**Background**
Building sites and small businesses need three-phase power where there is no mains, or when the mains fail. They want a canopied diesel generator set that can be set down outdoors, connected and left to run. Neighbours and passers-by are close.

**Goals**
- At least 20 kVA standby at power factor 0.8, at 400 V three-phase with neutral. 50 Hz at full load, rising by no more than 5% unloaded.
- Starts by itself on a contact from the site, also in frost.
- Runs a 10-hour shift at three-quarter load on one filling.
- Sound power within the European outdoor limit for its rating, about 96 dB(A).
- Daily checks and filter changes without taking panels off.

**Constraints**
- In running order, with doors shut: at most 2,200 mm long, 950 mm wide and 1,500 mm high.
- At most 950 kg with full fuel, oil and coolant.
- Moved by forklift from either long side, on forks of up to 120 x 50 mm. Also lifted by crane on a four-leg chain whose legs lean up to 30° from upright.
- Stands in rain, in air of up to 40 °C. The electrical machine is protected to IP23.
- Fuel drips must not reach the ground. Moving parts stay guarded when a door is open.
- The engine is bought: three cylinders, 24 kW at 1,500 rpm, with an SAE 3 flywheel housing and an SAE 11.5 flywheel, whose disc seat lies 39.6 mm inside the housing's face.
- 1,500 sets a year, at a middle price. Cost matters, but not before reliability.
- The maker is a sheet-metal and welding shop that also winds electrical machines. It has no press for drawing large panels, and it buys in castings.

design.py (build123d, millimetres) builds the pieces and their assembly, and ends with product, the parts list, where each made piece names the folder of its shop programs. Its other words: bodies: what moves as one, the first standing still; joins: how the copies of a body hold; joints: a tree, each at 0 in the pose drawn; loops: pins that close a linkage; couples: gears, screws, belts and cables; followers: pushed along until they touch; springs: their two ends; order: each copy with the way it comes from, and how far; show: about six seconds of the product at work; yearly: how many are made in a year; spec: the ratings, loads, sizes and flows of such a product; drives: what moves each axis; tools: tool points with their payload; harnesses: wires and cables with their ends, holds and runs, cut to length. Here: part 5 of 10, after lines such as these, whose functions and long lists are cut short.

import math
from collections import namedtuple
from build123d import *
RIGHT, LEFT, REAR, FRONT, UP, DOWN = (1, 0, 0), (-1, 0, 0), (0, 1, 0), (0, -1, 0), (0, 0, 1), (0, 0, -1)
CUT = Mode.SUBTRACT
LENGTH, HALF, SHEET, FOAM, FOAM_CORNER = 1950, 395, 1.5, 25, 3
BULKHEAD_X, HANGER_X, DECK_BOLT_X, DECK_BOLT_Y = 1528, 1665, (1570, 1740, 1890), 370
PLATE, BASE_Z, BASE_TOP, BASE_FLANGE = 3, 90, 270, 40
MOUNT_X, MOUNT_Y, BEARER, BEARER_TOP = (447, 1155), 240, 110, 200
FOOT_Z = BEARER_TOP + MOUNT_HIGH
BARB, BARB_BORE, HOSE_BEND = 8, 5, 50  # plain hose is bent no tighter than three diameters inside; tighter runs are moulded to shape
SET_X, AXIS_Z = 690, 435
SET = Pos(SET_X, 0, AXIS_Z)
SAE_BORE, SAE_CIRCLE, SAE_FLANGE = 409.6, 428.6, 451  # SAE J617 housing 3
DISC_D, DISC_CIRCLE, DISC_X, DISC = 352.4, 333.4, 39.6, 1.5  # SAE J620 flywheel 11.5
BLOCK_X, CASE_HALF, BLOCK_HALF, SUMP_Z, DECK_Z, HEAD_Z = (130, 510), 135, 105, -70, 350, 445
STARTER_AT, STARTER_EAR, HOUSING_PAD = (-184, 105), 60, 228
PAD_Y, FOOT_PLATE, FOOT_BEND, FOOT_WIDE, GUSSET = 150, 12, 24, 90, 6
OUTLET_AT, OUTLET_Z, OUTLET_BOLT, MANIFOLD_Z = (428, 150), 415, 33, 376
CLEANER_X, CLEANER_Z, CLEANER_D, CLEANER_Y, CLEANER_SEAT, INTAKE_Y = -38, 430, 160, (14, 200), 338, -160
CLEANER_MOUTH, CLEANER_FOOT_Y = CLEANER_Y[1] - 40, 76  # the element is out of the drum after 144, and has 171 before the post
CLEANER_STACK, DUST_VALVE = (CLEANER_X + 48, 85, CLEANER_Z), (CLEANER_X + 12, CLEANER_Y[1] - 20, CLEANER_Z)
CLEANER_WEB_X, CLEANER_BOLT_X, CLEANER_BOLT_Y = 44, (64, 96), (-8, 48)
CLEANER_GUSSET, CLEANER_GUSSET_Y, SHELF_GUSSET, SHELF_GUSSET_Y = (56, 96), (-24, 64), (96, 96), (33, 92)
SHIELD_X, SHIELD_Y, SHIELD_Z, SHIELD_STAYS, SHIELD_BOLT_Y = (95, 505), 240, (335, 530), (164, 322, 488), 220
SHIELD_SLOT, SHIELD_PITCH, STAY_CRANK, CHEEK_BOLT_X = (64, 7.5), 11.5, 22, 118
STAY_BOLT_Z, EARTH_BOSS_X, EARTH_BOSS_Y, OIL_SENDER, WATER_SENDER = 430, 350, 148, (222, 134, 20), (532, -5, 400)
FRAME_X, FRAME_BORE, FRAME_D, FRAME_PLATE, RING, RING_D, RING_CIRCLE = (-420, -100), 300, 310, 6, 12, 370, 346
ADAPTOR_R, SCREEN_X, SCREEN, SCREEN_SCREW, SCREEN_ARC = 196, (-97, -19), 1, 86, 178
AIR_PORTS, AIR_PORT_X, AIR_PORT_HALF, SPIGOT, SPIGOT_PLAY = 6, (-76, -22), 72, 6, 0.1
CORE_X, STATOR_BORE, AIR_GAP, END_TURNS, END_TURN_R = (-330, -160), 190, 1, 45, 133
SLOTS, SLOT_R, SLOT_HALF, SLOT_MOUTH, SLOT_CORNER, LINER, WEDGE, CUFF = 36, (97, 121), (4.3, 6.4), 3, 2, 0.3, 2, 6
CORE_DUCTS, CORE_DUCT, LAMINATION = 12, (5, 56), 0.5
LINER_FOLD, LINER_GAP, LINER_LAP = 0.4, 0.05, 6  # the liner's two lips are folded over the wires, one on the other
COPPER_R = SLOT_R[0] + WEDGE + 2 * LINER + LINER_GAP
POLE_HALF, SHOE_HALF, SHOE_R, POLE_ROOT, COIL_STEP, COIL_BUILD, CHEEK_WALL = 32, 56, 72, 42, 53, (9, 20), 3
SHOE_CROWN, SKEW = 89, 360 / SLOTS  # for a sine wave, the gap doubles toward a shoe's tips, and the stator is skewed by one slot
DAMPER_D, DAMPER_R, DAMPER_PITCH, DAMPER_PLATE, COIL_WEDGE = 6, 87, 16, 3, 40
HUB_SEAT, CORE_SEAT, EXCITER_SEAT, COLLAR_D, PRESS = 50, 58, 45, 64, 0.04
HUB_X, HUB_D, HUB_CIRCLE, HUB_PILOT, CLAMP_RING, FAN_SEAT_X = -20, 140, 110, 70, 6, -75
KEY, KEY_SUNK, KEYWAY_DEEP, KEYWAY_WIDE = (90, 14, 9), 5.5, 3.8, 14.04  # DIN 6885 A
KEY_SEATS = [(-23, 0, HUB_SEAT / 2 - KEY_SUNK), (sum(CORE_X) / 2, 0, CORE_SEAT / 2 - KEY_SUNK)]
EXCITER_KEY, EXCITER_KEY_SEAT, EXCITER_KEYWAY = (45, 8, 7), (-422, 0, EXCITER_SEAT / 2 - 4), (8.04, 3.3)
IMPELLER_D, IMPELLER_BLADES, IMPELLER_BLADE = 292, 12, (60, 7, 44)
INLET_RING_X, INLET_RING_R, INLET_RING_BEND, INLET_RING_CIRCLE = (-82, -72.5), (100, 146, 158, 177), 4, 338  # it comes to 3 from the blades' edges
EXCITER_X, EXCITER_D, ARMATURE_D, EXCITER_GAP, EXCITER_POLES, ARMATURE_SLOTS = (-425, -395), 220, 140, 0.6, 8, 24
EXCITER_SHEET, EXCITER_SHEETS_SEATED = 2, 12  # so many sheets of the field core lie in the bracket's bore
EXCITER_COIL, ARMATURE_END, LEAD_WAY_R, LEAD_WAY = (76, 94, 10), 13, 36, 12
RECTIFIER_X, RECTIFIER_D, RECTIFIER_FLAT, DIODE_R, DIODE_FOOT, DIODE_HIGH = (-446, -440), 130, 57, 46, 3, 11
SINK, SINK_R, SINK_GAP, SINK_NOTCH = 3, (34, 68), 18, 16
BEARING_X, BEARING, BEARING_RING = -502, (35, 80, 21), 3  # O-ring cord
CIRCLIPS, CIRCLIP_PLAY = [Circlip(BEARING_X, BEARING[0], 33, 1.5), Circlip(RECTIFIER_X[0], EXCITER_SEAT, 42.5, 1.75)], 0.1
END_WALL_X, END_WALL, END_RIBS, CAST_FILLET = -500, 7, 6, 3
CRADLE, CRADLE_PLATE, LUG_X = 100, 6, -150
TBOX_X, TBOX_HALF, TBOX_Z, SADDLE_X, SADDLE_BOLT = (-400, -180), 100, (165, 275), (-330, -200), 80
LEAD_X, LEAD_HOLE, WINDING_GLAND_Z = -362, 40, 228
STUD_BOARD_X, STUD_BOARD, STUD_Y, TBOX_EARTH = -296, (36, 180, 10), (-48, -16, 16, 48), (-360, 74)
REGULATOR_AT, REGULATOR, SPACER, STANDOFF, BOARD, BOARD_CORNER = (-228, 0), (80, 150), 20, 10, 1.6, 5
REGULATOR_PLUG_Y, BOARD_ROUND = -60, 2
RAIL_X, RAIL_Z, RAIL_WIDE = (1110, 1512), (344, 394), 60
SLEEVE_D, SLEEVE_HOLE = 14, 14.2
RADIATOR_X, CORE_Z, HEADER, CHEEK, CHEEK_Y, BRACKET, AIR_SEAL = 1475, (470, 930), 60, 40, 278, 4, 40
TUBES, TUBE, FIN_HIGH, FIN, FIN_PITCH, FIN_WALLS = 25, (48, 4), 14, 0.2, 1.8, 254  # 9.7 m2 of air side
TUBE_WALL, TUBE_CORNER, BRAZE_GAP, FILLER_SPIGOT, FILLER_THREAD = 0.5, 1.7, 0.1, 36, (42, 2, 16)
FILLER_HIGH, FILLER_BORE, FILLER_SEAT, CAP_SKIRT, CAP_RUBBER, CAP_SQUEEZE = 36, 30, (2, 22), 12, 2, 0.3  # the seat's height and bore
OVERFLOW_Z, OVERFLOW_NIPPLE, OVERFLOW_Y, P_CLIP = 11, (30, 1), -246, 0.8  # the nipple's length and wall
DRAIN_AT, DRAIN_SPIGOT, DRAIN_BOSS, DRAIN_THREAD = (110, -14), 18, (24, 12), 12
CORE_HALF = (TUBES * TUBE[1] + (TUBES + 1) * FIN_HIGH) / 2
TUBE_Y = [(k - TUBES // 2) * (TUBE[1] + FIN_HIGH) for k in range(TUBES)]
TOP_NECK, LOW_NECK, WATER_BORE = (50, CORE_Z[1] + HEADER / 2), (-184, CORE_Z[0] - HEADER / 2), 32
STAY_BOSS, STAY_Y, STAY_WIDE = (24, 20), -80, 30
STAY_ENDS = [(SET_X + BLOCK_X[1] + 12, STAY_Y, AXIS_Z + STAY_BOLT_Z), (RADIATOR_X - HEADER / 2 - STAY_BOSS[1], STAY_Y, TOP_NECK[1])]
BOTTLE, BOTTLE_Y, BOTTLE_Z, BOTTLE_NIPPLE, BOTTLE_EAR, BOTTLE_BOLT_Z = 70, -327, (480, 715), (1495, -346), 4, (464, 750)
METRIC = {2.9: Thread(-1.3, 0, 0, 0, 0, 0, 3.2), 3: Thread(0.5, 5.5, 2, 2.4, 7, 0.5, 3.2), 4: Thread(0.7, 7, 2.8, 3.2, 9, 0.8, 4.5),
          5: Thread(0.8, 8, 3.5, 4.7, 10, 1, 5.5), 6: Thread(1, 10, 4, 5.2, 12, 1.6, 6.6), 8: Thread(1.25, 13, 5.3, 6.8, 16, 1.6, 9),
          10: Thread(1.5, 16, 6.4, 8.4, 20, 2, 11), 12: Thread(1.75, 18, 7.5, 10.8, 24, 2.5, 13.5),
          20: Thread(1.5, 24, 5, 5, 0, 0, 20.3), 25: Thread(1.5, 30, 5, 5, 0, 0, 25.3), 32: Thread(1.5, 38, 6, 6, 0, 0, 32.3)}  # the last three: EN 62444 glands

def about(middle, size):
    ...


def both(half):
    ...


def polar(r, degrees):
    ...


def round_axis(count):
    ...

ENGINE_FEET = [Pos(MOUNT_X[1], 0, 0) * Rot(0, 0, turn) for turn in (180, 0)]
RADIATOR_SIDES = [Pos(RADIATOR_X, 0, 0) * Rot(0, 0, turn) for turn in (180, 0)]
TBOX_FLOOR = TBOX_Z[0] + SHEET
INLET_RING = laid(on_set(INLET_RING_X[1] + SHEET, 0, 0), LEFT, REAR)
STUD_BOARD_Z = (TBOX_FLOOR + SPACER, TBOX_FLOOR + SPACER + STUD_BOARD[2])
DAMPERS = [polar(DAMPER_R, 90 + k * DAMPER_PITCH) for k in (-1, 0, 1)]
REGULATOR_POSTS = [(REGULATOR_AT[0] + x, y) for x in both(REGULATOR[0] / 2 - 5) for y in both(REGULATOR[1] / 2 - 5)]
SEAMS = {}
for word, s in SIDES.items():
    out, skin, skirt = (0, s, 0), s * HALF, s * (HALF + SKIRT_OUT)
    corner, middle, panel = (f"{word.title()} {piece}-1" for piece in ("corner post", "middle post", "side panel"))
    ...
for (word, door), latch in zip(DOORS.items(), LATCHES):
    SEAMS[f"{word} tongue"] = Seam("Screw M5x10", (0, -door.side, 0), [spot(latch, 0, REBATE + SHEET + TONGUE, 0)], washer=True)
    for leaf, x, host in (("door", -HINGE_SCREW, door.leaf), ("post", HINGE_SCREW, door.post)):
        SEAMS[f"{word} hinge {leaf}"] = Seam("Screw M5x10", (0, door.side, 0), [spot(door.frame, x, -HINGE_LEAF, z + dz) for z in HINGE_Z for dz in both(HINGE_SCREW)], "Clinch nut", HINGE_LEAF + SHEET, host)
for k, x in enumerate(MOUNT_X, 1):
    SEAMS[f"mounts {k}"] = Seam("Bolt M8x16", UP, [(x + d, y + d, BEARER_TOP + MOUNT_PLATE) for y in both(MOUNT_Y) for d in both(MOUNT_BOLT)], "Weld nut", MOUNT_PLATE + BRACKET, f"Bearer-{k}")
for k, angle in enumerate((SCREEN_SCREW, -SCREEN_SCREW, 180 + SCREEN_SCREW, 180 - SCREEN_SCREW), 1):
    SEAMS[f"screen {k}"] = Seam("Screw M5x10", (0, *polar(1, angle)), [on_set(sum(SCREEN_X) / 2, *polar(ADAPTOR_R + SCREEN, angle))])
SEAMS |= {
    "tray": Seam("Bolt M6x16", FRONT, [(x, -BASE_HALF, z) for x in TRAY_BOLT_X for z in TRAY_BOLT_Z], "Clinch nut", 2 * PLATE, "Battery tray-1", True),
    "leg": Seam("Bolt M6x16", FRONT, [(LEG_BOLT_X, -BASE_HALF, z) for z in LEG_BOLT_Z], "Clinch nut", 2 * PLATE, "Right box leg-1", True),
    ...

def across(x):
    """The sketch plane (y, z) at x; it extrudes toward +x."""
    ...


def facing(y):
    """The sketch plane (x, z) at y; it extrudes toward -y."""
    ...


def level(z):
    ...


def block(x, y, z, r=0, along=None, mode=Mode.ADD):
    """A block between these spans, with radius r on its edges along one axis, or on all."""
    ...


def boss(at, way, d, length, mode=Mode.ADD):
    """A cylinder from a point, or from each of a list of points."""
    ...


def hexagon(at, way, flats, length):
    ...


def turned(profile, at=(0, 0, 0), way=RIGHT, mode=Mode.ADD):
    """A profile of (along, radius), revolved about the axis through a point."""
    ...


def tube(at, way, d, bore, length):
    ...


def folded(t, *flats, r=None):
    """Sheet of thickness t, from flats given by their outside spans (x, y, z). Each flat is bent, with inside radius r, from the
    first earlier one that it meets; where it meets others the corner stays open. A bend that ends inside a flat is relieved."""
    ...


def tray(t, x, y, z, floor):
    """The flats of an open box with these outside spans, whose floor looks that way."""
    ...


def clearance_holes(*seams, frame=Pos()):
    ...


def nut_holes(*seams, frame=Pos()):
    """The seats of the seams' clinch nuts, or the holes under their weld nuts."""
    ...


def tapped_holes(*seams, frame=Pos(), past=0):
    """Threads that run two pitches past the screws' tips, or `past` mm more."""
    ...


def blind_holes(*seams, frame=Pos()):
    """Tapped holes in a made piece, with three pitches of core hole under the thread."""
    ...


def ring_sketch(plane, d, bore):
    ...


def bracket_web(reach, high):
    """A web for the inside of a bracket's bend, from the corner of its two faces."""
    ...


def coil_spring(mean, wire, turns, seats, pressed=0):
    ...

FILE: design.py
def make_air_cleaner():
    r, near, mouth, axis = CLEANER_D / 2, CLEANER_Y[0], CLEANER_MOUTH, (CLEANER_X, 0, CLEANER_Z)
    with BuildPart() as drum:
        turned([(near - 32, 0), (near - 32, 25), (near, 25), (near, r - 8), (near + 6, r - 2), (mouth, r - 2), (mouth, 0)], axis, REAR)
        for y in (CLEANER_FOOT_Y - 48, CLEANER_FOOT_Y + 38):
            tube((CLEANER_X, y, CLEANER_Z), REAR, CLEANER_D + 1, CLEANER_D - 10, 24)
        block(about(CLEANER_X, 50), (CLEANER_FOOT_Y - 52, CLEANER_FOOT_Y + 66), (CLEANER_SEAT, CLEANER_SEAT + 24), 4, Axis.Z)
        turned([(0, 0), (0, 25), (112, 25), (112, 42), (130, 42), (142, 30), (146, 0)], CLEANER_STACK, UP)
        turned([(near - 32, 0), (near - 32, 23), (near + 2, 23), (near + 2, r - 10), (near + 8, r - 4), (mouth, r - 4), (mouth, 0)], axis, REAR, CUT)
        turned([(0, 0), (0, 23), (128, 23), (128, 0)], CLEANER_STACK, UP, CUT)
        turned([(112, 25), (112, 40), (128, 40), (128, 25)], CLEANER_STACK, UP, CUT)
        with Locations(CLEANER_STACK), PolarLocations(0, 2, angular_range=180):
            block(both(30), both(14), (113, 128), mode=CUT)
        tapped_holes("cleaner", frame=SET)
    return drum.part


def make_cleaner_cover():  # its band clamps it on the drum's mouth
    r, far, mouth, axis = CLEANER_D / 2, CLEANER_Y[1], CLEANER_MOUTH, (CLEANER_X, 0, CLEANER_Z)
    with BuildPart() as cover:
        turned([(mouth - 5, 0), (mouth - 5, r + 3), (mouth + 4, r + 3), (mouth + 4, r), (far - 5, r), (far, r - 5), (far + 2, 20), (far + 2, 0)], axis, REAR)
        turned([(0, 0), (0, 16), (r + 16, 16), (r + 18, 20), (r + 26, 20), (r + 38, 6), (r + 38, 0)], DUST_VALVE, DOWN)
        block(about(CLEANER_X, 24), (mouth - 4, mouth + 3), (CLEANER_Z + r, CLEANER_Z + r + 11), 2, Axis.X)  # the band's screw
        turned([(mouth - 5, 0), (mouth - 5, r - 2), (mouth, r - 2), (mouth, r - 4), (far - 4, r - 4), (far - 4, 0)], axis, REAR, CUT)
        boss((CLEANER_X, far, CLEANER_Z), REAR, 8, 18)
    return cover.part


def make_air_element():  # pleated paper between two caps
    length, pleats = CLEANER_Y[1] - CLEANER_Y[0] - 6, 30
    with BuildPart() as element:
        with BuildSketch():
            for inset, mode in ((0, Mode.ADD), (5, CUT)):
                Polygon(*[polar((60, 44)[k % 2] - inset, k * 180 / pleats) for k in range(2 * pleats)], align=None, mode=mode)
        extrude(amount=length)
        for z in (0, length - 8):
            tube((0, 0, z), UP, 124, 70, 8)
    return element.part


def make_wing_nut():  # DIN 315 M8
    with BuildPart() as nut:
        with BuildSketch(facing(1.6)):
            Polygon((-6, 3), (6, 3), (15.6, 10.4), (20, 18.4), (13.6, 20.8), (5, 10), (-5, 10), (-13.6, 20.8), (-20, 18.4), (-15.6, 10.4), align=None)
        extrude(amount=3.2)
        turned([(0, 0), (0, 8), (10.4, 6.4), (10.4, 0)], way=UP)
        boss((0, 0, 0), UP, 8, 21, CUT)
    return nut.part


def make_cleaner_bracket():
    web, foot, shelf = CLEANER_WEB_X, (-30, 70), about(CLEANER_FOOT_Y, 96)
    with BuildPart() as bracket:
        folded(BRACKET, ((web, web + BRACKET), (foot[0], shelf[1]), (HOUSING_PAD, CLEANER_SEAT)), ((web, 108), foot, (HOUSING_PAD, HOUSING_PAD + BRACKET)),
               ((CLEANER_X - 25, web + BRACKET), shelf, (CLEANER_SEAT - BRACKET, CLEANER_SEAT)))
        clearance_holes("cleaner bracket", "cleaner", frame=SET)
    return bracket.part


def make_cleaner_gusset():
    return bracket_web(*CLEANER_GUSSET)


def make_shelf_gusset():
    return bracket_web(*SHELF_GUSSET)


def make_heat_shield():
    y, (low, top), middle = SHIELD_Y - SHEET / 2, SHIELD_Z, sum(SHIELD_X) / 2
    with BuildPart() as shield:
        with BuildSketch(across(SHIELD_X[0])):
            with BuildLine():
                FilletPolyline((BLOCK_HALF + 10, top - SHEET / 2), (y, top - SHEET / 2), (y, low), Vector(y, low) + Vector(polar(30, 240)), radius=1.5 * SHEET)
            trace(line_width=SHEET)
        extrude(amount=SHIELD_X[1] - SHIELD_X[0], dir=RIGHT)
        block((158, 288), (200, 250), (low - 50, low + 16), 4, Axis.Y, CUT)
        block(about(OUTLET_AT[0], 88), (60, OUTLET_AT[1] + 44), (top - 5, top + 5), 30, Axis.Z, CUT)
        with BuildSketch(facing(SHIELD_Y)):
            with Locations((middle, 394)), GridLocations(SHIELD_PITCH, 0, 31, 1):
                SlotOverall(*SHIELD_SLOT, rotation=90)
            with Locations(*[(x, 474) for x in about(middle, 18 * SHIELD_PITCH)]), GridLocations(SHIELD_PITCH, 0, 13, 1):
                SlotOverall(*SHIELD_SLOT, rotation=90)
        extrude(amount=SHEET, mode=CUT)
        with BuildSketch(level(top)):
            with Locations((256, 168)), GridLocations(SHIELD_PITCH, 0, 20, 1):
                SlotOverall(*SHIELD_SLOT, rotation=90)
        extrude(amount=-SHEET, mode=CUT)
        clearance_holes("shield 1", "shield 2", "shield 3", "shield cheek", frame=SET)
    return shield.part


def make_shield_cheek():
    x, top, wide = SHIELD_X[0], SHIELD_Z[1] - SHEET, (BLOCK_HALF + 20, SHIELD_Y - 4)
    with BuildPart() as cheek:
        folded(SHEET, ((x, x + SHEET), wide, (SHIELD_Z[0], top)), ((x, CHEEK_BOLT_X + 11), wide, (top - SHEET, top)))
        nut_holes("shield cheek", frame=SET)
    return cheek.part


def make_shield_stay():
    top, frame = SHIELD_Z[1] - SHEET, SET * Pos(SHIELD_STAYS[0], 0, 0)
    with BuildPart() as stay:
        folded(PLATE, (both(11), (BLOCK_HALF, BLOCK_HALF + PLATE), (STAY_BOLT_Z - 13, top)), (both(11), (BLOCK_HALF, SHIELD_BOLT_Y), (top - PLATE, top)))
        block((-STAY_CRANK - 11, 11), about(SHIELD_BOLT_Y, 26), (top - PLATE, top), 4, Axis.Z)
        clearance_holes("shield stays", frame=frame)
        nut_holes("shield 1", frame=frame)
    return stay.part


def make_engine_foot():
    wide = about(0, FOOT_WIDE)
    with BuildPart() as foot:
        folded(FOOT_PLATE, (wide, (PAD_Y, PAD_Y + FOOT_PLATE), (FOOT_Z, AXIS_Z + 42)), (wide, (PAD_Y, MOUNT_Y + 38), (FOOT_Z, FOOT_Z + FOOT_PLATE)), r=FOOT_BEND)
        clearance_holes("rear engine foot", "engine mounts", frame=ENGINE_FEET[1])
    return foot.part


def make_foot_gusset():
    with BuildPart() as gusset:
        with BuildSketch(across(-GUSSET / 2)):
            Polygon((FOOT_BEND + 4, 0), (105, 0), (105, 8), (8, 80), (0, 80), (0, FOOT_BEND + 4), align=None)
        extrude(amount=GUSSET)
    return gusset.part


# ================================================================ Alternator, from SET
# Four poles, 36 slots, 16 conductors a slot, 96 turns a phase, 12.9 mWb a pole: 231 V a phase at 1500 rpm.

def spigot(d, x, way):
    """The outline of a spigot for a bore of d, from its root at x to its chamfered tip."""
    r = (d - SPIGOT_PLAY) / 2
    return [(x, r), (x + way * (SPIGOT - 1), r), (x + way * SPIGOT, r - 1)]


def air_ports():
    with Locations(*round_axis(AIR_PORTS)):
        block(AIR_PORT_X, (165, 210), both(AIR_PORT_HALF), 10, Axis.Y, CUT)


ADAPTOR_OUTSIDE = [*spigot(FRAME_BORE, FRAME_X[1], -1)[::-1], (FRAME_X[1], ADAPTOR_R), (-RING, ADAPTOR_R), (-RING, SAE_FLANGE / 2), (0, SAE_FLANGE / 2),
                   *spigot(SAE_BORE, 0, 1)]  # SAE J617 adaptor 3
ADAPTOR_INSIDE = [(FRAME_X[1] - SPIGOT, 140), (-89, 141), (-86, 144), (-82, 160), (-82, 179), (-78, 184), (SPIGOT, 188)]


def make_adaptor():
    with BuildPart() as adaptor:
        turned(ADAPTOR_OUTSIDE + ADAPTOR_INSIDE[::-1])
        air_ports()
        clearance_holes("housing", frame=SET)
        tapped_holes("frame", *[f"screen {k}" for k in (1, 2, 3, 4)], frame=SET, past=3)
        tapped_holes("inlet ring", frame=SET, past=9)
    return adaptor.part


def make_inlet_ring():  # it shrouds the fan's blades, and leads the air to their roots; the rotor passes its eye
    eye, crown, foot, rim = INLET_RING_R
    seat, face = INLET_RING_X
    with BuildPart() as ring:
        with BuildSketch(Plane.XZ):
            with BuildLine():
                FilletPolyline((eye, SHEET / 2), (crown, SHEET / 2), (foot, face - seat + SHEET / 2), (rim, face - seat + SHEET / 2), radius=INLET_RING_BEND)
            trace(line_width=SHEET)
        revolve(axis=Axis.Z)
        clearance_holes("inlet ring", frame=INLET_RING)
    return ring.part


def make_air_screen():
    half_turn, rows, step = SCREEN_ARC / 2, 49, 3.4
    with BuildPart() as screen:
        with BuildSketch(Plane.XY.rotated((-half_turn, 0, 0))):
            with Locations((sum(SCREEN_X) / 2, ADAPTOR_R + SCREEN / 2)):
                Rectangle(SCREEN_X[1] - SCREEN_X[0], SCREEN)
        revolve(axis=Axis.X, revolution_arc=2 * half_turn)
        with Locations(*[Rot(step * (k - rows // 2), 0, 0) * Pos(sum(SCREEN_X) / 2 + x, ADAPTOR_R, 0) for k in range(rows) for x in (-24, 0, 24)]):
            Box(21, 6, 8, mode=CUT)  # ISO 13857: 20 or more from the fan
        clearance_holes("screen 1", "screen 2", frame=SET)
    return screen.part


FRAME_SEATS = [(FRAME_X[0], FRAME_X[0] + SPIGOT + 2), (CORE_X[0], FRAME_X[1])]


def make_stator_frame():
    with BuildPart() as frame:
        extrude(ring_sketch(across(FRAME_X[0]), FRAME_D, FRAME_D - 2 * FRAME_PLATE), FRAME_X[1] - FRAME_X[0])
        for start, end in FRAME_SEATS:  # the core is pressed home against the step
            boss((start, 0, 0), RIGHT, FRAME_BORE, end - start, CUT)
        boss((LEAD_X, 0, 100), UP, LEAD_HOLE, 100, CUT)
    return frame.part


def make_lead_grommet():
    r, low = LEAD_HOLE / 2, FRAME_D / 2 - FRAME_PLATE - 2
    with BuildPart() as grommet:
        turned([(low, r - 3), (low, r - 1), (TBOX_Z[0] - 5, r - 1), (TBOX_Z[0] - 2, r + 2), (TBOX_Z[0], r + 2), (TBOX_Z[0], r), (TBOX_FLOOR, r), (TBOX_FLOOR, r + 3),
                (TBOX_FLOOR + 2, r + 3), (TBOX_FLOOR + 2, r - 1), (TBOX_FLOOR, r - 3)], way=UP)
    return grommet.part


def make_frame_flange():
    with BuildPart() as ring:
        extrude(ring_sketch(across(FRAME_X[1] - RING), RING_D, FRAME_D), RING)
        clearance_holes("frame", frame=SET)
    return ring.part


def make_frame_end_ring():
    with BuildPart() as ring:
        extrude(ring_sketch(across(FRAME_X[0]), RING_D, FRAME_D), RING)
        tapped_holes("end bracket", frame=SET)
    return ring.part


def make_alternator_foot():
    x, sole, top, reach = MOUNT_X[0] - SET_X, FOOT_Z - AXIS_Z, -118, MOUNT_Y + 40
    with BuildPart() as foot:
        folded(CRADLE_PLATE, *tray(CRADLE_PLATE, about(x, CRADLE), both(reach), (sole, top), DOWN)[:3], r=8)
        with BuildSketch(across(x - CRADLE / 2)):
            Circle(FRAME_D / 2)
            Polygon((130, top), (reach, sole + 40), (reach, top), align=None)
            mirror(about=Plane.YZ)
        extrude(amount=CRADLE, dir=RIGHT, mode=CUT)
        clearance_holes("alternator mounts", frame=SET)
    return foot.part


def make_box_saddle():
    with BuildPart() as saddle:
        with BuildSketch(across(-RING / 2)):
            with Locations((0, TBOX_Z[0])):
                Rectangle(2 * SADDLE_BOLT + 24, 36, align=(Align.CENTER, Align.MAX))
            Circle(FRAME_D / 2, mode=CUT)
        extrude(amount=RING)
        blind_holes("terminal box", frame=SET * Pos(SADDLE_X[0], 0, 0))
    return saddle.part


def make_frame_lug():  # for the sling
    with BuildPart() as lug:
        with BuildSketch(across(-RING / 2)):
            with Locations((0, 170)):
                RectangleRounded(56, 100, 24)
            with Locations((0, 192)):
                Circle(14, mode=CUT)
            Circle(FRAME_D / 2, mode=CUT)
        extrude(amount=RING)
    return lug.part


def slot_outline(inner, outer, inset=0):
    """The part of a stator slot between two radii, less an inset on its flanks."""
    half = lambda r: SLOT_HALF[0] + (SLOT_HALF[1] - SLOT_HALF[0]) * (r - SLOT_R[0]) / (SLOT_R[1] - SLOT_R[0]) - inset
    return [(inner, -half(inner)), (outer, -half(outer)), (outer, half(outer)), (inner, half(inner))]


def slot_sketch(inner, inset=0):
    with BuildSketch(mode=Mode.PRIVATE) as slot:
        Polygon(*slot_outline(inner, SLOT_R[1] - inset, inset), align=None)
        fillet(slot.vertices().group_by(Axis.X)[-1], SLOT_CORNER - inset)
    return slot.sketch


def make_stator_core():  # stacked with SKEW, but with its slots, liners and winding drawn straight
    with BuildSketch(mode=Mode.PRIVATE) as duct:
        Rectangle(FRAME_D / 2, CORE_DUCT[1], align=(Align.MIN, Align.CENTER))
        Circle(FRAME_BORE / 2 - CORE_DUCT[0], mode=CUT)
        fillet(duct.vertices().group_by(Axis.X)[0], 2)
    with BuildPart() as core:
        with BuildSketch(across(CORE_X[0])):
            Circle((FRAME_BORE + 2 * PRESS) / 2)
            Circle(STATOR_BORE / 2, mode=CUT)
            with PolarLocations(0, SLOTS):
                add(slot_sketch(SLOT_R[0]), mode=CUT)
            with PolarLocations(STATOR_BORE / 2 + 1, SLOTS):
                Rectangle(4, SLOT_MOUTH, mode=CUT)
            with PolarLocations(0, CORE_DUCTS):  # cooling air passes between core and frame
                add(duct.sketch, mode=CUT)
        extrude(amount=CORE_X[1] - CORE_X[0])
    return core.part


def make_slot_liner():  # it wraps the wires all round
    top = SLOT_R[0] + WEDGE
    outside, inside = ([(upper, -LINER_LAP / 2), *slot_outline(upper, SLOT_R[1] - inset, inset)[:0:-1], slot_outline(lower, SLOT_R[1], inset)[0], (lower, LINER_LAP / 2)]
                       for inset in (0, LINER) for upper, lower in [(top + inset, COPPER_R - LINER + inset)])
    with BuildPart() as liner:
        with BuildSketch(across(CORE_X[0] - CUFF)) as section:
            Polygon(*inside, *outside[::-1], align=None)
            for corners, inset in ((inside, LINER), (outside, 0)):
                for corner, r in zip(corners[1:], (LINER_FOLD + LINER, SLOT_CORNER, SLOT_CORNER, LINER_FOLD + LINER)):
                    fillet(section.vertices().sort_by_distance(corner)[0], r - inset)
        extrude(amount=CORE_X[1] - CORE_X[0] + 2 * CUFF, dir=RIGHT)
    return liner.part


def make_slot_wedge():
    with BuildPart() as wedge:
        block((CORE_X[0] - CUFF, CORE_X[1] + CUFF), (SLOT_R[0], SLOT_R[0] + WEDGE), both(SLOT_HALF[0] - 0.05))
    return wedge.part


def make_stator_winding():
    neck = 10
    with BuildSketch(mode=Mode.PRIVATE) as wires:
        add(slot_sketch(COPPER_R, LINER))
        fillet(wires.vertices().group_by(Axis.X)[0], LINER_FOLD)
    with BuildPart() as winding:
        with BuildSketch(across(CORE_X[0] - neck)):
            with PolarLocations(0, SLOTS):
                add(wires.sketch)
        extrude(amount=CORE_X[1] - CORE_X[0] + 2 * neck)
        for x, way in zip(CORE_X, both(1)):
            turned([(x + way * along, r) for along, r in ((neck, 99.2), (neck, 124), (neck + 8, 133), (END_TURNS - 8, 133), (END_TURNS, 125), (END_TURNS, 106), (END_TURNS - 8, 99.2))])
    return winding.part


def shaft_outline():
    """(x, radius) from the bearing's end to the coupling's; each seat begins with a lead-in and ends at a shoulder."""
    hub, core, exciter = ((d + PRESS) / 2 for d in (HUB_SEAT, CORE_SEAT, EXCITER_SEAT))
    journal, collar, tail, nose, shoulder = (BEARING[0] + 0.01) / 2, COLLAR_D / 2, BEARING_X - 6, DISC_X - 8, BEARING_X + BEARING[2]
    return [(tail, journal - 1), (tail + 2, journal), (shoulder, journal), (shoulder, 21.5), (RECTIFIER_X[0] - 9, 21.5), (RECTIFIER_X[0] - 6, exciter), (EXCITER_X[1], exciter),
            (EXCITER_X[1], 26), (CORE_X[0] - 10, 26), (CORE_X[0] - 2, core), (CORE_X[1], core), (CORE_X[1], collar), (FAN_SEAT_X, collar), (FAN_SEAT_X, hub), (nose - 3, hub), (nose, hub - 1)]


def make_rotor_shaft():
    outline = shaft_outline()
    with BuildPart() as shaft:
        turned([(outline[0][0], 0), *outline, (outline[-1][0], 0)])
        for clip in CIRCLIPS:
            extrude(ring_sketch(across(clip.face), COLLAR_D, clip.groove), -clip.thick - CIRCLIP_PLAY, mode=CUT)
        with BuildSketch(*map(Plane, KEY_SEATS)):
            SlotOverall(*KEY[:2])
        extrude(amount=KEY[2], mode=CUT)
        with BuildSketch(Plane(EXCITER_KEY_SEAT)):
            SlotOverall(*EXCITER_KEY[:2])
        extrude(amount=EXCITER_KEY[2], mode=CUT)
    return shaft.part


def circlip(size):
    with BuildPart() as clip:
        with BuildSketch(across(size.face - size.thick)):
            with Locations((0, -0.8)):
                Circle(size.groove / 2 + 3.1)
            with Locations((0, size.groove / 2 + 2.5)):
                RectangleRounded(13, 7, 2)
                Rectangle(2, 10, mode=CUT)
                with GridLocations(7.5, 0, 2, 1):
                    Circle(1.25, mode=CUT)
            Circle(size.groove / 2, mode=CUT)
        extrude(amount=size.thick)
    return clip.part


def make_circlip():
    return circlip(CIRCLIPS[0])


def make_exciter_circlip():
    return circlip(CIRCLIPS[1])


def parallel_key(long, wide, high):
    with BuildPart() as key:
        with BuildSketch():
            SlotOverall(long, wide)
        extrude(amount=high)
    return key.part


def make_shaft_key():
    return parallel_key(*KEY)


def make_exciter_key():
    return parallel_key(*EXCITER_KEY)


def keyway():
    block((FAN_SEAT_X, DISC_X + CLAMP_RING), about(0, KEYWAY_WIDE), (0, HUB_SEAT / 2 + KEYWAY_DEEP), mode=CUT)


HUB_FACE, HUB_NOSE = DISC_X - 2 * DISC, DISC_X + CLAMP_RING - 1
HUB_BACK = [(HUB_X, 41), (HUB_X + 1, 42), (10, 42), (14, 46), (14, HUB_D / 2 - 1), (15, HUB_D / 2)]
HUB_FRONT = [(HUB_FACE - 1, HUB_D / 2), (HUB_FACE, HUB_D / 2 - 1), (HUB_FACE, (HUB_PILOT - 0.2) / 2), (HUB_NOSE - 1, (HUB_PILOT - 0.2) / 2), (HUB_NOSE, (HUB_PILOT - 2.2) / 2)]
HUB_BORE = [(HUB_X, HUB_SEAT / 2 + 1), (HUB_X + 2, HUB_SEAT / 2), (HUB_NOSE, HUB_SEAT / 2)]


def make_coupling_hub():
    with BuildPart() as hub:
        turned(HUB_BACK + HUB_FRONT + HUB_BORE[::-1])
        keyway()
        tapped_holes("hub", frame=SET, past=4)
    return hub.part


def make_coupling_disc():  # SAE J620 disc 11.5
    with BuildPart() as disc:
        extrude(ring_sketch(across(0), DISC_D - 0.1, HUB_PILOT), DISC)
        clearance_holes("hub", "discs", frame=SET * Pos(DISC_X - DISC, 0, 0))
    return disc.part


def make_disc_clamp_ring():
    with BuildPart() as ring:
        extrude(ring_sketch(across(DISC_X), HUB_D, HUB_PILOT + 0.5), CLAMP_RING)
        clearance_holes("hub", frame=SET)
    return ring.part


def impeller(fan, back, nose, bore):
    """The fan as cast, between the faces of its back plate and its boss."""
    long, thick, high = IMPELLER_BLADE
    rim = IMPELLER_D / 2
    turned([(back, bore[0] / 2), (back, rim), (HUB_X - 6, rim - 0.3), (HUB_X - 9, 48), (HUB_X - 14, 42), (nose, 39), (nose, bore[1] / 2)])
    with BuildSketch(across(HUB_X - 4), mode=Mode.PRIVATE) as blades:
        with PolarLocations(rim - CAST_FILLET - 1 - long / 2, IMPELLER_BLADES):
            RectangleRounded(long, thick, 2.5)
    extrude(blades.sketch, -high, taper=1.2)
    fillet(fan.edges(Select.NEW), CAST_FILLET)


def make_alternator_fan():
    with BuildPart() as fan:
        impeller(fan, HUB_X, FAN_SEAT_X, (HUB_SEAT, HUB_SEAT))
        chamfer(fan.edges().group_by(Axis.X)[0].sort_by(SortBy.LENGTH)[0], 1.5)
        keyway()
    return fan.part


def make_rotor_core():  # a fused epoxy coat of 0.25 insulates its poles from the coils
    r = STATOR_BORE / 2 - AIR_GAP
    with BuildSketch(mode=Mode.PRIVATE) as pole:
        with Locations((SHOE_R, 0)):
            Rectangle(r, 2 * SHOE_HALF, align=(Align.MIN, Align.CENTER))
        with Locations((r - SHOE_CROWN, 0)):
            Circle(SHOE_CROWN, mode=Mode.INTERSECT)
        Rectangle(SHOE_R, 2 * POLE_HALF, align=(Align.MIN, Align.CENTER))
    with BuildPart() as core:
        with BuildSketch(across(CORE_X[0])):
            with PolarLocations(0, 4):
                add(pole.sketch)
            Circle(CORE_SEAT / 2, mode=CUT)
            with Locations((0, CORE_SEAT / 2)):
                Rectangle(KEYWAY_WIDE, 2 * KEYWAY_DEEP, mode=CUT)
            with PolarLocations(0, 4), Locations(*DAMPERS):
                Circle(DAMPER_D / 2 + 0.05, mode=CUT)
        extrude(amount=CORE_X[1] - CORE_X[0])
    return core.part


def make_damper_bar():
    with BuildPart() as bar:
        Cylinder(DAMPER_D / 2, CORE_X[1] - CORE_X[0] + 2 * DAMPER_PLATE + 2, rotation=(0, 90, 0))
    return bar.part


def make_damper_plate():  # it shorts a pole's bars at one end
    low = SHOE_R + CHEEK_WALL + 1
    with BuildPart() as plate:
        with BuildSketch(across(0)):
            with Locations((0, low)):
                Rectangle(2 * POLE_HALF, 20, align=(Align.CENTER, Align.MIN))
            Circle(STATOR_BORE / 2 - AIR_GAP - 0.5, mode=Mode.INTERSECT)
            with Locations(*DAMPERS):
                Circle(DAMPER_D / 2 + 0.05, mode=CUT)
        extrude(amount=DAMPER_PLATE)
    return plate.part


def make_pole_cheek():  # it rounds off a pole's end for the wire, and its lip holds the end turns down
    with BuildPart() as cheek:
        with BuildSketch(level(POLE_ROOT)) as former:
            Rectangle(CHEEK_WALL, 2 * POLE_HALF, align=(Align.MIN, Align.CENTER))
            fillet(former.vertices().group_by(Axis.X)[-1], CHEEK_WALL - 0.05)
        extrude(amount=SHOE_R - POLE_ROOT + 1)
        with BuildSketch(across(0)):
            with Locations((0, SHOE_R + CHEEK_WALL / 2)):
                RectangleRounded(2 * (POLE_HALF + COIL_BUILD[1]), CHEEK_WALL, 1)
        extrude(amount=CHEEK_WALL + COIL_BUILD[1], taper=0.7)
    return cheek.part


COIL_FLANK = POLE_HALF + COIL_BUILD[1]
COIL_WEDGE_SECTION = [(COIL_FLANK, COIL_STEP), (COIL_STEP, COIL_FLANK), (SHOE_R, COIL_FLANK), (SHOE_R, SHOE_HALF), (SHOE_HALF, SHOE_R), (COIL_FLANK, SHOE_R)]


def make_coil_wedge():  # it sits under two pole shoes and keeps the coils' sides from bulging, and is short to leave them in the air stream
    with BuildPart() as wedge:
        with BuildSketch(across(0)):
            Polygon(*COIL_WEDGE_SECTION, align=None)
        extrude(amount=COIL_WEDGE / 2, both=True)
    return wedge.part


def pole_coil(x, half, layers):
    """A coil round a pole that points along z; each layer is (from, to, build)."""
    with BuildPart() as coil:
        for low, high, build in layers:
            with BuildSketch(level(low)):
                with Locations((sum(x) / 2, 0)):
                    RectangleRounded(x[1] - x[0] + 2 * (CHEEK_WALL + build), 2 * (half + build), CHEEK_WALL + build)
                    RectangleRounded(x[1] - x[0] + 2 * CHEEK_WALL, 2 * half, CHEEK_WALL, mode=CUT)
            extrude(amount=high - low)
    return coil.part


def make_rotor_coil():
    return pole_coil(CORE_X, POLE_HALF, [(POLE_ROOT, COIL_STEP, COIL_BUILD[0]), (COIL_STEP, SHOE_R, COIL_BUILD[1])])


def make_exciter_stator():  # one sheet of a bonded pack, whose carbon steel keeps the magnetism that the voltage builds up from; a fused epoxy coat of 0.25 insulates its poles from the coils
    bore = ARMATURE_D / 2 + EXCITER_GAP
    with BuildPart() as core:
        with BuildSketch(across(EXCITER_X[0])) as sheet:
            Circle(bore + 5)
            with PolarLocations(bore, EXCITER_POLES, 180 / EXCITER_POLES):
                Rectangle(20, 16, mode=CUT)
            add(ring_sketch(Plane.XY, EXCITER_D + 2 * PRESS, EXCITER_D - 24))
            with PolarLocations(86, EXCITER_POLES):
                Rectangle(30, 24)
            Circle(bore, mode=CUT)
            fillet([corner for corner in sheet.vertices() if abs(corner.Y) > 1], EXCITER_SHEET / 2)
        extrude(amount=EXCITER_SHEET)
    return core.part


def make_exciter_coil():
    return pole_coil(EXCITER_X, 12, [EXCITER_COIL])


def make_exciter_rotor():  # a fused epoxy coat of 0.25 lines its slots
    with BuildPart() as core:
        with BuildSketch(across(EXCITER_X[0])):
            Circle(ARMATURE_D / 2)
            Circle(EXCITER_SEAT / 2, mode=CUT)
            with Locations((0, EXCITER_SEAT / 2)):
                Rectangle(EXCITER_KEYWAY[0], 2 * EXCITER_KEYWAY[1], mode=CUT)
            with PolarLocations(59, ARMATURE_SLOTS):
                Rectangle(16, 7, mode=CUT)
            with PolarLocations(68, ARMATURE_SLOTS):
                Rectangle(6, 2.5, mode=CUT)
            with PolarLocations(LEAD_WAY_R, 4):  # for air and the field leads
                Circle(LEAD_WAY / 2, mode=CUT)
        extrude(amount=EXCITER_X[1] - EXCITER_X[0])
    return core.part


def make_exciter_winding():
    with BuildPart() as winding:
        with BuildSketch(across(EXCITER_X[0] - 3)):
            with PolarLocations(59, ARMATURE_SLOTS):
                Rectangle(16, 7)
        extrude(amount=EXCITER_X[1] - EXCITER_X[0] + 6)
        for x, way in zip(EXCITER_X, both(1)):
            turned([(x + way * along, r) for along, r in ((3, 48), (3, 68), (10, 68), (ARMATURE_END, 65), (ARMATURE_END, 51), (10, 48))])
    return winding.part


def make_rectifier_disc():  # on the exciter's key, between its spacer and the circlip
    with BuildPart() as disc:
        with BuildSketch(across(RECTIFIER_X[0])):
            Circle(RECTIFIER_D / 2)
            Rectangle(RECTIFIER_D, 2 * RECTIFIER_FLAT, mode=Mode.INTERSECT)
            Circle(EXCITER_SEAT / 2, mode=CUT)
            with Locations((0, EXCITER_SEAT / 2)):
                SlotCenterToCenter(2 * EXCITER_KEYWAY[1], EXCITER_KEYWAY[0], rotation=90, mode=CUT)
            with PolarLocations(LEAD_WAY_R, 2):
                Circle(LEAD_WAY / 2, mode=CUT)
        extrude(amount=RECTIFIER_X[1] - RECTIFIER_X[0])
        tapped_holes("diodes", frame=SET)
    return disc.part


def make_rectifier_spacer():  # between the exciter's core and the disc, open at the key
    with BuildPart() as spacer:
        with BuildSketch(across(RECTIFIER_X[1])):
            Circle(LEAD_WAY_R - LEAD_WAY / 2)
            Circle(EXCITER_SEAT / 2 + 0.1, mode=CUT)
            Rectangle(EXCITER_KEY[1] + 0.5, LEAD_WAY_R, align=(Align.CENTER, Align.MIN), mode=CUT)
        extrude(amount=EXCITER_X[0] - RECTIFIER_X[1])
    return spacer.part


def make_diode_heat_sink():  # one under each module, in the incoming air, with a notch for the armature's leads
    with BuildPart() as sink:
        with BuildSketch(across(RECTIFIER_X[0] - SINK)):
            Circle(SINK_R[1])
            Circle(SINK_R[0], mode=CUT)
            with Locations((0, SINK_GAP / 2)):
                Rectangle(2 * SINK_R[1], SINK_R[1], align=(Align.CENTER, Align.MIN), mode=Mode.INTERSECT)
            with Locations((0, RECTIFIER_FLAT + SINK_NOTCH / 2)):
                RectangleRounded(SINK_NOTCH, SINK_NOTCH, 2, mode=CUT)
        extrude(amount=SINK)
        clearance_holes("diodes", frame=SET)
    return sink.part


def make_diode_module():  # its metal base lies on the heat sink, with paste
    x = RECTIFIER_X[0] - SINK
    with BuildPart() as module:
        block((x - DIODE_FOOT, x), both(27), about(DIODE_R, 20), 4, Axis.X)
        block((x - DIODE_HIGH, x), both(15), about(DIODE_R, 19), 2, Axis.X)
        clearance_holes("diodes", frame=SET)
    return module.part


def make_bearing_inner_ring():
    with BuildPart() as ring:
        extrude(ring_sketch(Plane.XY, 49.4, BEARING[0]), BEARING[2])
    return ring.part


def make_bearing_outer_ring():
    with BuildPart() as ring:
        extrude(ring_sketch(Plane.XY, BEARING[1], 50), BEARING[2])
    return ring.part


BEARING_MIDDLE, BEARING_MOUTH, BEARING_FLOOR = BEARING_X + BEARING[2] / 2, BEARING_X + BEARING[2] + 3, BEARING_X - 10
RING_GROOVE = [(BEARING_MIDDLE + x, BEARING[1] / 2 + r) for x, r in ((-2, -1), (-2, 2.5), (2, 2.5), (2, -1))]
BEARING_SEAT = [(BEARING_FLOOR, 0), (BEARING_FLOOR, BEARING[1] / 2), (BEARING_MOUTH - 2, BEARING[1] / 2), (BEARING_MOUTH, BEARING[1] / 2 + 1)]
RIB_TOP = EXCITER_X[1] - 3
EXCITER_BORE = [(EXCITER_X[0], 95), (EXCITER_X[0], EXCITER_D / 2), (RIB_TOP - 2, EXCITER_D / 2), (RIB_TOP + 2, EXCITER_D / 2 + 2)]
BRACKET_RIM = [(FRAME_X[0] - RING - 3, 151), (FRAME_X[0] - RING, 153), (FRAME_X[0] - RING, RING_D / 2), (FRAME_X[0], RING_D / 2), *spigot(FRAME_BORE, FRAME_X[0], 1)]


def bracket_casting(bracket, rim):
    """The end bracket before it is bored: a cup with a bearing boss, air inlets, and ribs that carry the exciter."""
    floor, cap = END_WALL_X + END_WALL, BEARING_FLOOR - END_WALL
    turned([(cap, 0), (cap, 48), (cap + 3, 51), (END_WALL_X - 3, 52), (END_WALL_X, 55), (END_WALL_X, 141), (END_WALL_X + 4, 145), (rim[0][0] - 3, 148), *rim,
            (rim[-1][0], 140), (floor, 138), (floor, 53), (BEARING_MOUTH, 52), (BEARING_MOUTH, 0)])
    fillet(bracket.edges().filter_by(GeomType.CIRCLE).filter_by_position(Axis.X, *about(floor, 1)), 2 * CAST_FILLET)
    with BuildSketch(across(floor), mode=Mode.PRIVATE) as ribs:
        with PolarLocations(121.5, END_RIBS, 180 / END_RIBS):
            RectangleRounded(45, 16, 3.5)
    extrude(ribs.sketch, RIB_TOP - floor, taper=1.2)
    fillet(bracket.edges(Select.NEW).filter_by_position(Axis.X, END_WALL_X, rim[-1][0] - 1), CAST_FILLET)
    with BuildSketch(across(END_WALL_X), mode=Mode.PRIVATE) as inlets:
        with PolarLocations(95, END_RIBS):
            Trapezoid(92, 56, 66, rotation=90)
        fillet(inlets.vertices(), 10)
    extrude(inlets.sketch, END_WALL, taper=-3, mode=CUT)


def make_end_bracket():
    with BuildPart() as bracket:
        bracket_casting(bracket, BRACKET_RIM)
        turned([*BEARING_SEAT, (BEARING_MOUTH, 0)], mode=CUT)
        turned(RING_GROOVE, mode=CUT)
        turned([*EXCITER_BORE, (EXCITER_BORE[-1][0], EXCITER_BORE[0][1])], mode=CUT)
        clearance_holes("end bracket", frame=SET)
        blind_holes("end cover", frame=SET)
    return bracket.part


def make_bearing_o_ring():  # it keeps the outer ring, which floats along the axis, from creeping round
    with BuildPart() as ring:
        Torus((BEARING[1] + BEARING_RING) / 2, BEARING_RING / 2)
    return ring.part


def make_end_cover():
    with BuildPart() as cover:
        with BuildSketch(across(END_WALL_X - SCREEN)):
            Circle(138)
            Circle(57, mode=CUT)
            for angle in range(-18, 19, 9):
                with PolarLocations(96, END_RIBS, angle):
                    SlotOverall(56, 8, mode=CUT)
        extrude(amount=SCREEN)
        clearance_holes("end cover", frame=SET)
    return cover.part


def make_terminal_box():
    with BuildPart() as box:
        folded(SHEET, *tray(SHEET, TBOX_X, both(TBOX_HALF), TBOX_Z, DOWN))
        boss((LEAD_X, 0, TBOX_Z[0]), UP, LEAD_HOLE, SHEET, CUT)
        boss([(x, y, TBOX_Z[0]) for x, y in REGULATOR_POSTS], UP, 4.2, SHEET, CUT)
        clearance_holes("terminal box", "winding gland", "frame earth", frame=SET)
        nut_holes("front lid", "rear lid", "stud board", frame=SET)
    return box.part


def make_terminal_lid():
    with BuildPart() as lid:
        folded(SHEET, *tray(SHEET, (TBOX_X[0] - 2, TBOX_X[1] + 2), both(TBOX_HALF + SHEET), (TBOX_Z[1] - 20, TBOX_Z[1] + 2 * SHEET), UP))
        clearance_holes("front lid", "rear lid", frame=SET)
    return lid.part


def make_stud_board():
    with BuildPart() as board:
        block(about(STUD_BOARD_X, STUD_BOARD[0]), about(0, STUD_BOARD[1]), STUD_BOARD_Z, BOARD_CORNER, Axis.Z)
        clearance_holes("stud board", "winding studs", frame=SET)
    return board.part


def make_board_spacer():
    with BuildPart() as spacer:
        extrude(ring_sketch(Plane.XY, 16, METRIC[6].clear), SPACER)
    return spacer.part


def make_regulator_board():
    with BuildPart() as board:
        with BuildSketch():
            RectangleRounded(*REGULATOR, BOARD_ROUND)
            with GridLocations(REGULATOR[0] - 10, REGULATOR[1] - 10, 2, 2):
                Circle(METRIC[3].clear / 2, mode=CUT)
        extrude(amount=BOARD)
    return board.part


def make_standoff():
    with BuildPart() as post:
        extrude(ring_sketch(Plane.XY, 4.2, 3), 10)
    return post.part


# ================================================================ Cooling

RAIL_BOLT_X = sorted({x for seam in ("filter bracket", "radiator bearer") for x, _, _ in SEAMS[seam].spots})

def make_radiator_rail():
    high = RAIL_Z[1] - RAIL_Z[0]
    with BuildPart() as rail:
        with BuildSketch(across(RAIL_X[0])):
            with Locations((0, sum(RAIL_Z) / 2)):
                RectangleRounded(RAIL_WIDE, high, 6)
                RectangleRounded(RAIL_WIDE - 2 * PLATE, high - 2 * PLATE, 3, mode=CUT)
        extrude(amount=RAIL_X[1] - RAIL_X[0])
        boss([(x, 0, RAIL_Z[0]) for x in RAIL_BOLT_X], UP, SLEEVE_HOLE, high, CUT)
    return rail.part


def make_rail_sleeve():  # it keeps a bolt from crushing the rail
    with BuildPart() as sleeve:
        extrude(ring_sketch(Plane.XY, SLEEVE_D, METRIC[8].clear), RAIL_Z[1] - RAIL_Z[0])
    return sleeve.part


def make_radiator_bearer():
    x, run, z = (RADIATOR_X - CHEEK - 2, RAIL_X[1] + 9), both(CHEEK_Y), RAIL_Z[1]
    with BuildPart() as bearer:
        folded(BRACKET, (x, run, (z, z + BRACKET)), ((x[1] - BRACKET, x[1]), run, (z - 36, z + BRACKET)))
        clearance_holes("radiator bearer", "front radiator foot", "rear radiator foot")
    return bearer.part


def make_radiator_tube():
    with BuildPart() as flat:
        with BuildSketch():
            RectangleRounded(*TUBE, TUBE_CORNER)
            offset(amount=-TUBE_WALL, mode=CUT)
        extrude(amount=CORE_Z[1] - CORE_Z[0] + 12)
    return flat.part


def make_radiator_fin():
    upper, lower = [(0, 0), (0, FIN_HIGH)], [(FIN, 0), (FIN, FIN_HIGH - FIN)]
    for k in range(1, FIN_WALLS):
        x, last = k * FIN_PITCH, k == FIN_WALLS - 1
        upper += [(x + FIN, FIN_HIGH), (x + FIN, 0 if last else FIN)] if k % 2 else [(x, FIN), (x, FIN_HIGH)]
        lower += [(x, FIN_HIGH - FIN), (x, 0)] if k % 2 else [(x + FIN, 0), (x + FIN, FIN_HIGH - FIN)]
    with BuildPart() as fin:
        with BuildSketch(facing(TUBE[0])):
            Polygon(*lower, *upper[::-1], align=None)
        extrude(amount=TUBE[0])
    return fin.part


def radiator_tank(way, neck_y):
    """A square tube with slots for the core in the wall that looks that way along z."""
    with BuildSketch(facing(CORE_HALF), mode=Mode.PRIVATE) as section:
        RectangleRounded(HEADER, HEADER, 4)
        RectangleRounded(HEADER - 2 * PLATE, HEADER - 2 * PLATE, 1, mode=CUT)
    extrude(section.sketch, 2 * CORE_HALF)
    with BuildSketch(level(way * HEADER / 2), mode=Mode.PRIVATE) as slots:
        with Locations(*[(0, y) for y in TUBE_Y]):
            RectangleRounded(TUBE[0] + BRAZE_GAP, TUBE[1] + BRAZE_GAP, TUBE_CORNER + BRAZE_GAP / 2)
    extrude(slots.sketch, -way * PLATE, mode=CUT)
    boss((0, neck_y, 0), LEFT, WATER_BORE + BRAZE_GAP, HEADER, CUT)


def make_radiator_top_tank():
    with BuildPart() as tank:
        radiator_tank(-1, TOP_NECK[0])
        boss((0, 0, 0), UP, FILLER_SPIGOT + BRAZE_GAP, HEADER, CUT)
    return tank.part


def make_radiator_bottom_tank():
    with BuildPart() as tank:
        radiator_tank(1, LOW_NECK[0])
        boss((0, *DRAIN_AT), LEFT, DRAIN_SPIGOT + BRAZE_GAP, HEADER, CUT)
    return tank.part


def make_radiator_side():
    foot, top, frame = RAIL_Z[1] + BRACKET, CORE_Z[1] + HEADER + 4, Pos(RADIATOR_X, 0, 0)
    with BuildPart() as side:
        folded(PLATE, (both(CHEEK), (CORE_HALF, CORE_HALF + PLATE), (foot, top)), *tray(PLATE, both(CHEEK), (CORE_HALF, CHEEK_Y), (CORE_Z[0] + 6, top), FRONT)[1:3],
               (both(CHEEK), (CORE_HALF, CHEEK_Y), (foot, foot + PLATE)))
        clearance_holes("rear radiator foot", "rear shroud", frame=frame)
        clearance_holes("front shroud", frame=frame * Rot(0, 0, 180))
    return side.part


def make_radiator_foot_plate():  # it spreads the bolts' force over the soft foot
    top = RAIL_Z[1] + BRACKET + PLATE
    with BuildPart() as plate:
        block(both(CHEEK - 4), (CORE_HALF + 2 * PLATE + 1, CHEEK_Y - 1), (top, top + BRACKET), 3, Axis.Z)
        clearance_holes("rear radiator foot", frame=RADIATOR_SIDES[1])
    return plate.part


def make_radiator_stay():  # from the cylinder head over the fan guard to the top tank
    (head, _, low), (tank, _, high), half = *STAY_ENDS, STAY_WIDE / 2
    with BuildPart() as stay:
        folded(BRACKET, *tray(BRACKET, (head, tank), (STAY_Y - 24, STAY_Y + 14), (low - half, high + half), FRONT)[:3])
        with BuildSketch(facing(STAY_Y)):
            Polygon((head, low - half), (head + 28, low - half), (head + 124, high - half), (tank, high - half),
                    (tank, high + half), (head + 112, high + half), (head + 16, low + half), (head, low + half), align=None)
        extrude(amount=STAY_WIDE, both=True, mode=Mode.INTERSECT)
        clearance_holes("stay head", "stay tank")
    return stay.part


def make_stay_boss():
    with BuildPart() as lug:
        tube((0, 0, 0), UP, STAY_BOSS[0], 8, STAY_BOSS[1])
    return lug.part


def make_recovery_bottle():  # it takes what the coolant swells by, and gives it back on cooling
    x, y, (low, top), wall = (BULKHEAD_X - BOTTLE, BULKHEAD_X), about(BOTTLE_Y, BOTTLE), BOTTLE_Z, 2
    neck = (sum(x) / 2 - 4, BOTTLE_Y, top - wall)
    with BuildPart() as bottle:
        block(x, y, BOTTLE_Z, 8, Axis.Z)
        block((x[1] - BOTTLE_EAR, x[1]), about(BOTTLE_Y, 30), (BOTTLE_BOLT_Z[0] - 12, BOTTLE_BOLT_Z[1] + 12), 8, Axis.X)
        turned([(0, 0), (0, 16), (8, 16), (8, 20), (22, 20), (24, 18), (24, 0)], neck, UP)
        boss((*BOTTLE_NIPPLE, low), DOWN, BARB, 22)
        block(*[(a + wall, b - wall) for a, b in (x, y, BOTTLE_Z)], 8 - wall, Axis.Z, CUT)
        turned([(0, 0), (0, 14), (21, 14), (21, 1), (24, 1), (24, 0)], neck, UP, CUT)
        boss((*BOTTLE_NIPPLE, low + wall), DOWN, BARB - 2, 24, CUT)
        clearance_holes("bottle")
    return bottle.part


NECK_BORE, NECK_OUTLINE = WATER_BORE - 4, [(along, WATER_BORE / 2 + bead) for along, bead in ((42, -0.7), (38, 0.8), (36.5, 0.8), (34.5, 0), (0, 0))]
FILLER_OUTLINE = [(FILLER_HIGH, FILLER_THREAD[0] / 2 - 1.5), (FILLER_HIGH - 1.5, FILLER_THREAD[0] / 2), (0, FILLER_THREAD[0] / 2)]
FILLER_INSIDE = [(FILLER_HIGH, FILLER_BORE / 2), (FILLER_SEAT[0], FILLER_BORE / 2), (FILLER_SEAT[0], FILLER_SEAT[1] / 2)]
CAP_SPRING_Z = (FILLER_SEAT[0] + CAP_RUBBER - CAP_SQUEEZE + 1, FILLER_HIGH + CAP_RUBBER - CAP_SQUEEZE)


def make_hose_neck():  # its bead keeps the hose on
    with BuildPart() as neck:
        turned([(NECK_OUTLINE[0][0], NECK_BORE / 2), *NECK_OUTLINE, (0, NECK_BORE / 2)], way=UP)
    return neck.part


def make_filler_neck():  # the overflow leaves above the seat of the cap's valve
    with BuildPart() as neck:
        turned([*FILLER_INSIDE[::-1], *FILLER_OUTLINE, (0, FILLER_SEAT[1] / 2)], way=UP)
        tube((0, 0, 0), DOWN, FILLER_SPIGOT, FILLER_SEAT[1], PLATE)
        boss((0, 0, OVERFLOW_Z), FRONT, BARB + BRAZE_GAP, FILLER_BORE, CUT)
    return neck.part


def make_overflow_nipple():
    length, wall = OVERFLOW_NIPPLE
    with BuildPart() as nipple:
        tube((0, 0, 0), UP, BARB, BARB - 2 * wall, length)
    return nipple.part


def make_drain_boss():
    with BuildPart() as drain:
        boss((0, 0, 0), UP, *DRAIN_BOSS)
        chamfer(drain.edges().sort_by(Axis.Z)[-1], 1)
        boss((0, 0, 0), DOWN, DRAIN_SPIGOT, PLATE)
        boss((0, 0, -PLATE), UP, DRAIN_THREAD, DRAIN_BOSS[1] + PLATE, CUT)
    return drain.part


def make_drain_plug():
    with BuildPart() as plug:
        boss((0, 0, 0), UP, 19, 3)
        hexagon((0, 0, 3), UP, 13, 6)
        boss((0, 0, 0), DOWN, DRAIN_THREAD, DRAIN_BOSS[1])
    return plug.part


def make_radiator_cap():
    skirt, roof, top, r = FILLER_HIGH - CAP_SKIRT, CAP_SPRING_Z[1], FILLER_HIGH + 7, FILLER_THREAD[0] / 2
    with BuildPart() as cap:
        turned([(skirt, r), (roof, r), (roof, 2.5), (16, 2.5), (16, 4), (14, 4), (14, 0), (top, 0), (top, r - 1), (top - 3, r + 5), (skirt, r + 5)], way=UP)
        block(both(9), both(36), (top - 5, top - 2), 7, Axis.Z)
    return cap.part


def make_cap_valve():  # it hangs on the cap's stem, and lifts at 0.9 bar
    plate = CAP_SPRING_Z[0]
    with BuildPart() as poppet:
        turned([(plate - 1, 0), (plate - 1, 13), (plate, 13), (plate, 5), (19, 5), (19, 2.5), (18, 2.5), (18, 4.2), (plate, 4.2), (plate, 0)], way=UP)
        boss((0, 0, plate), DOWN, 3, 1, CUT)
        with PolarLocations(6, 4):
            boss((0, 0, plate), DOWN, 1.5, 1, CUT)
    return poppet.part


def make_cap_vacuum_valve():  # a rubber umbrella under the holes in the cap's valve, which lets the coolant back in
    with BuildPart() as umbrella:
        turned([(-2.2, 0), (-2.2, 2), (-1.5, 7.5), (-1, 7.5), (-1, 1.5), (0, 1.5), (0, 2.3), (2, 1), (2, 0)], (0, 0, CAP_SPRING_Z[0]), UP)
    return umbrella.part


def make_cap_spring():  # 43 long when free
    return coil_spring(18, 1.8, 4, CAP_SPRING_Z)


def make_cap_valve_seal():
    with BuildPart() as seal:
        tube((0, 0, FILLER_SEAT[0] - CAP_SQUEEZE), UP, 26, 16, CAP_RUBBER)
    return seal.part
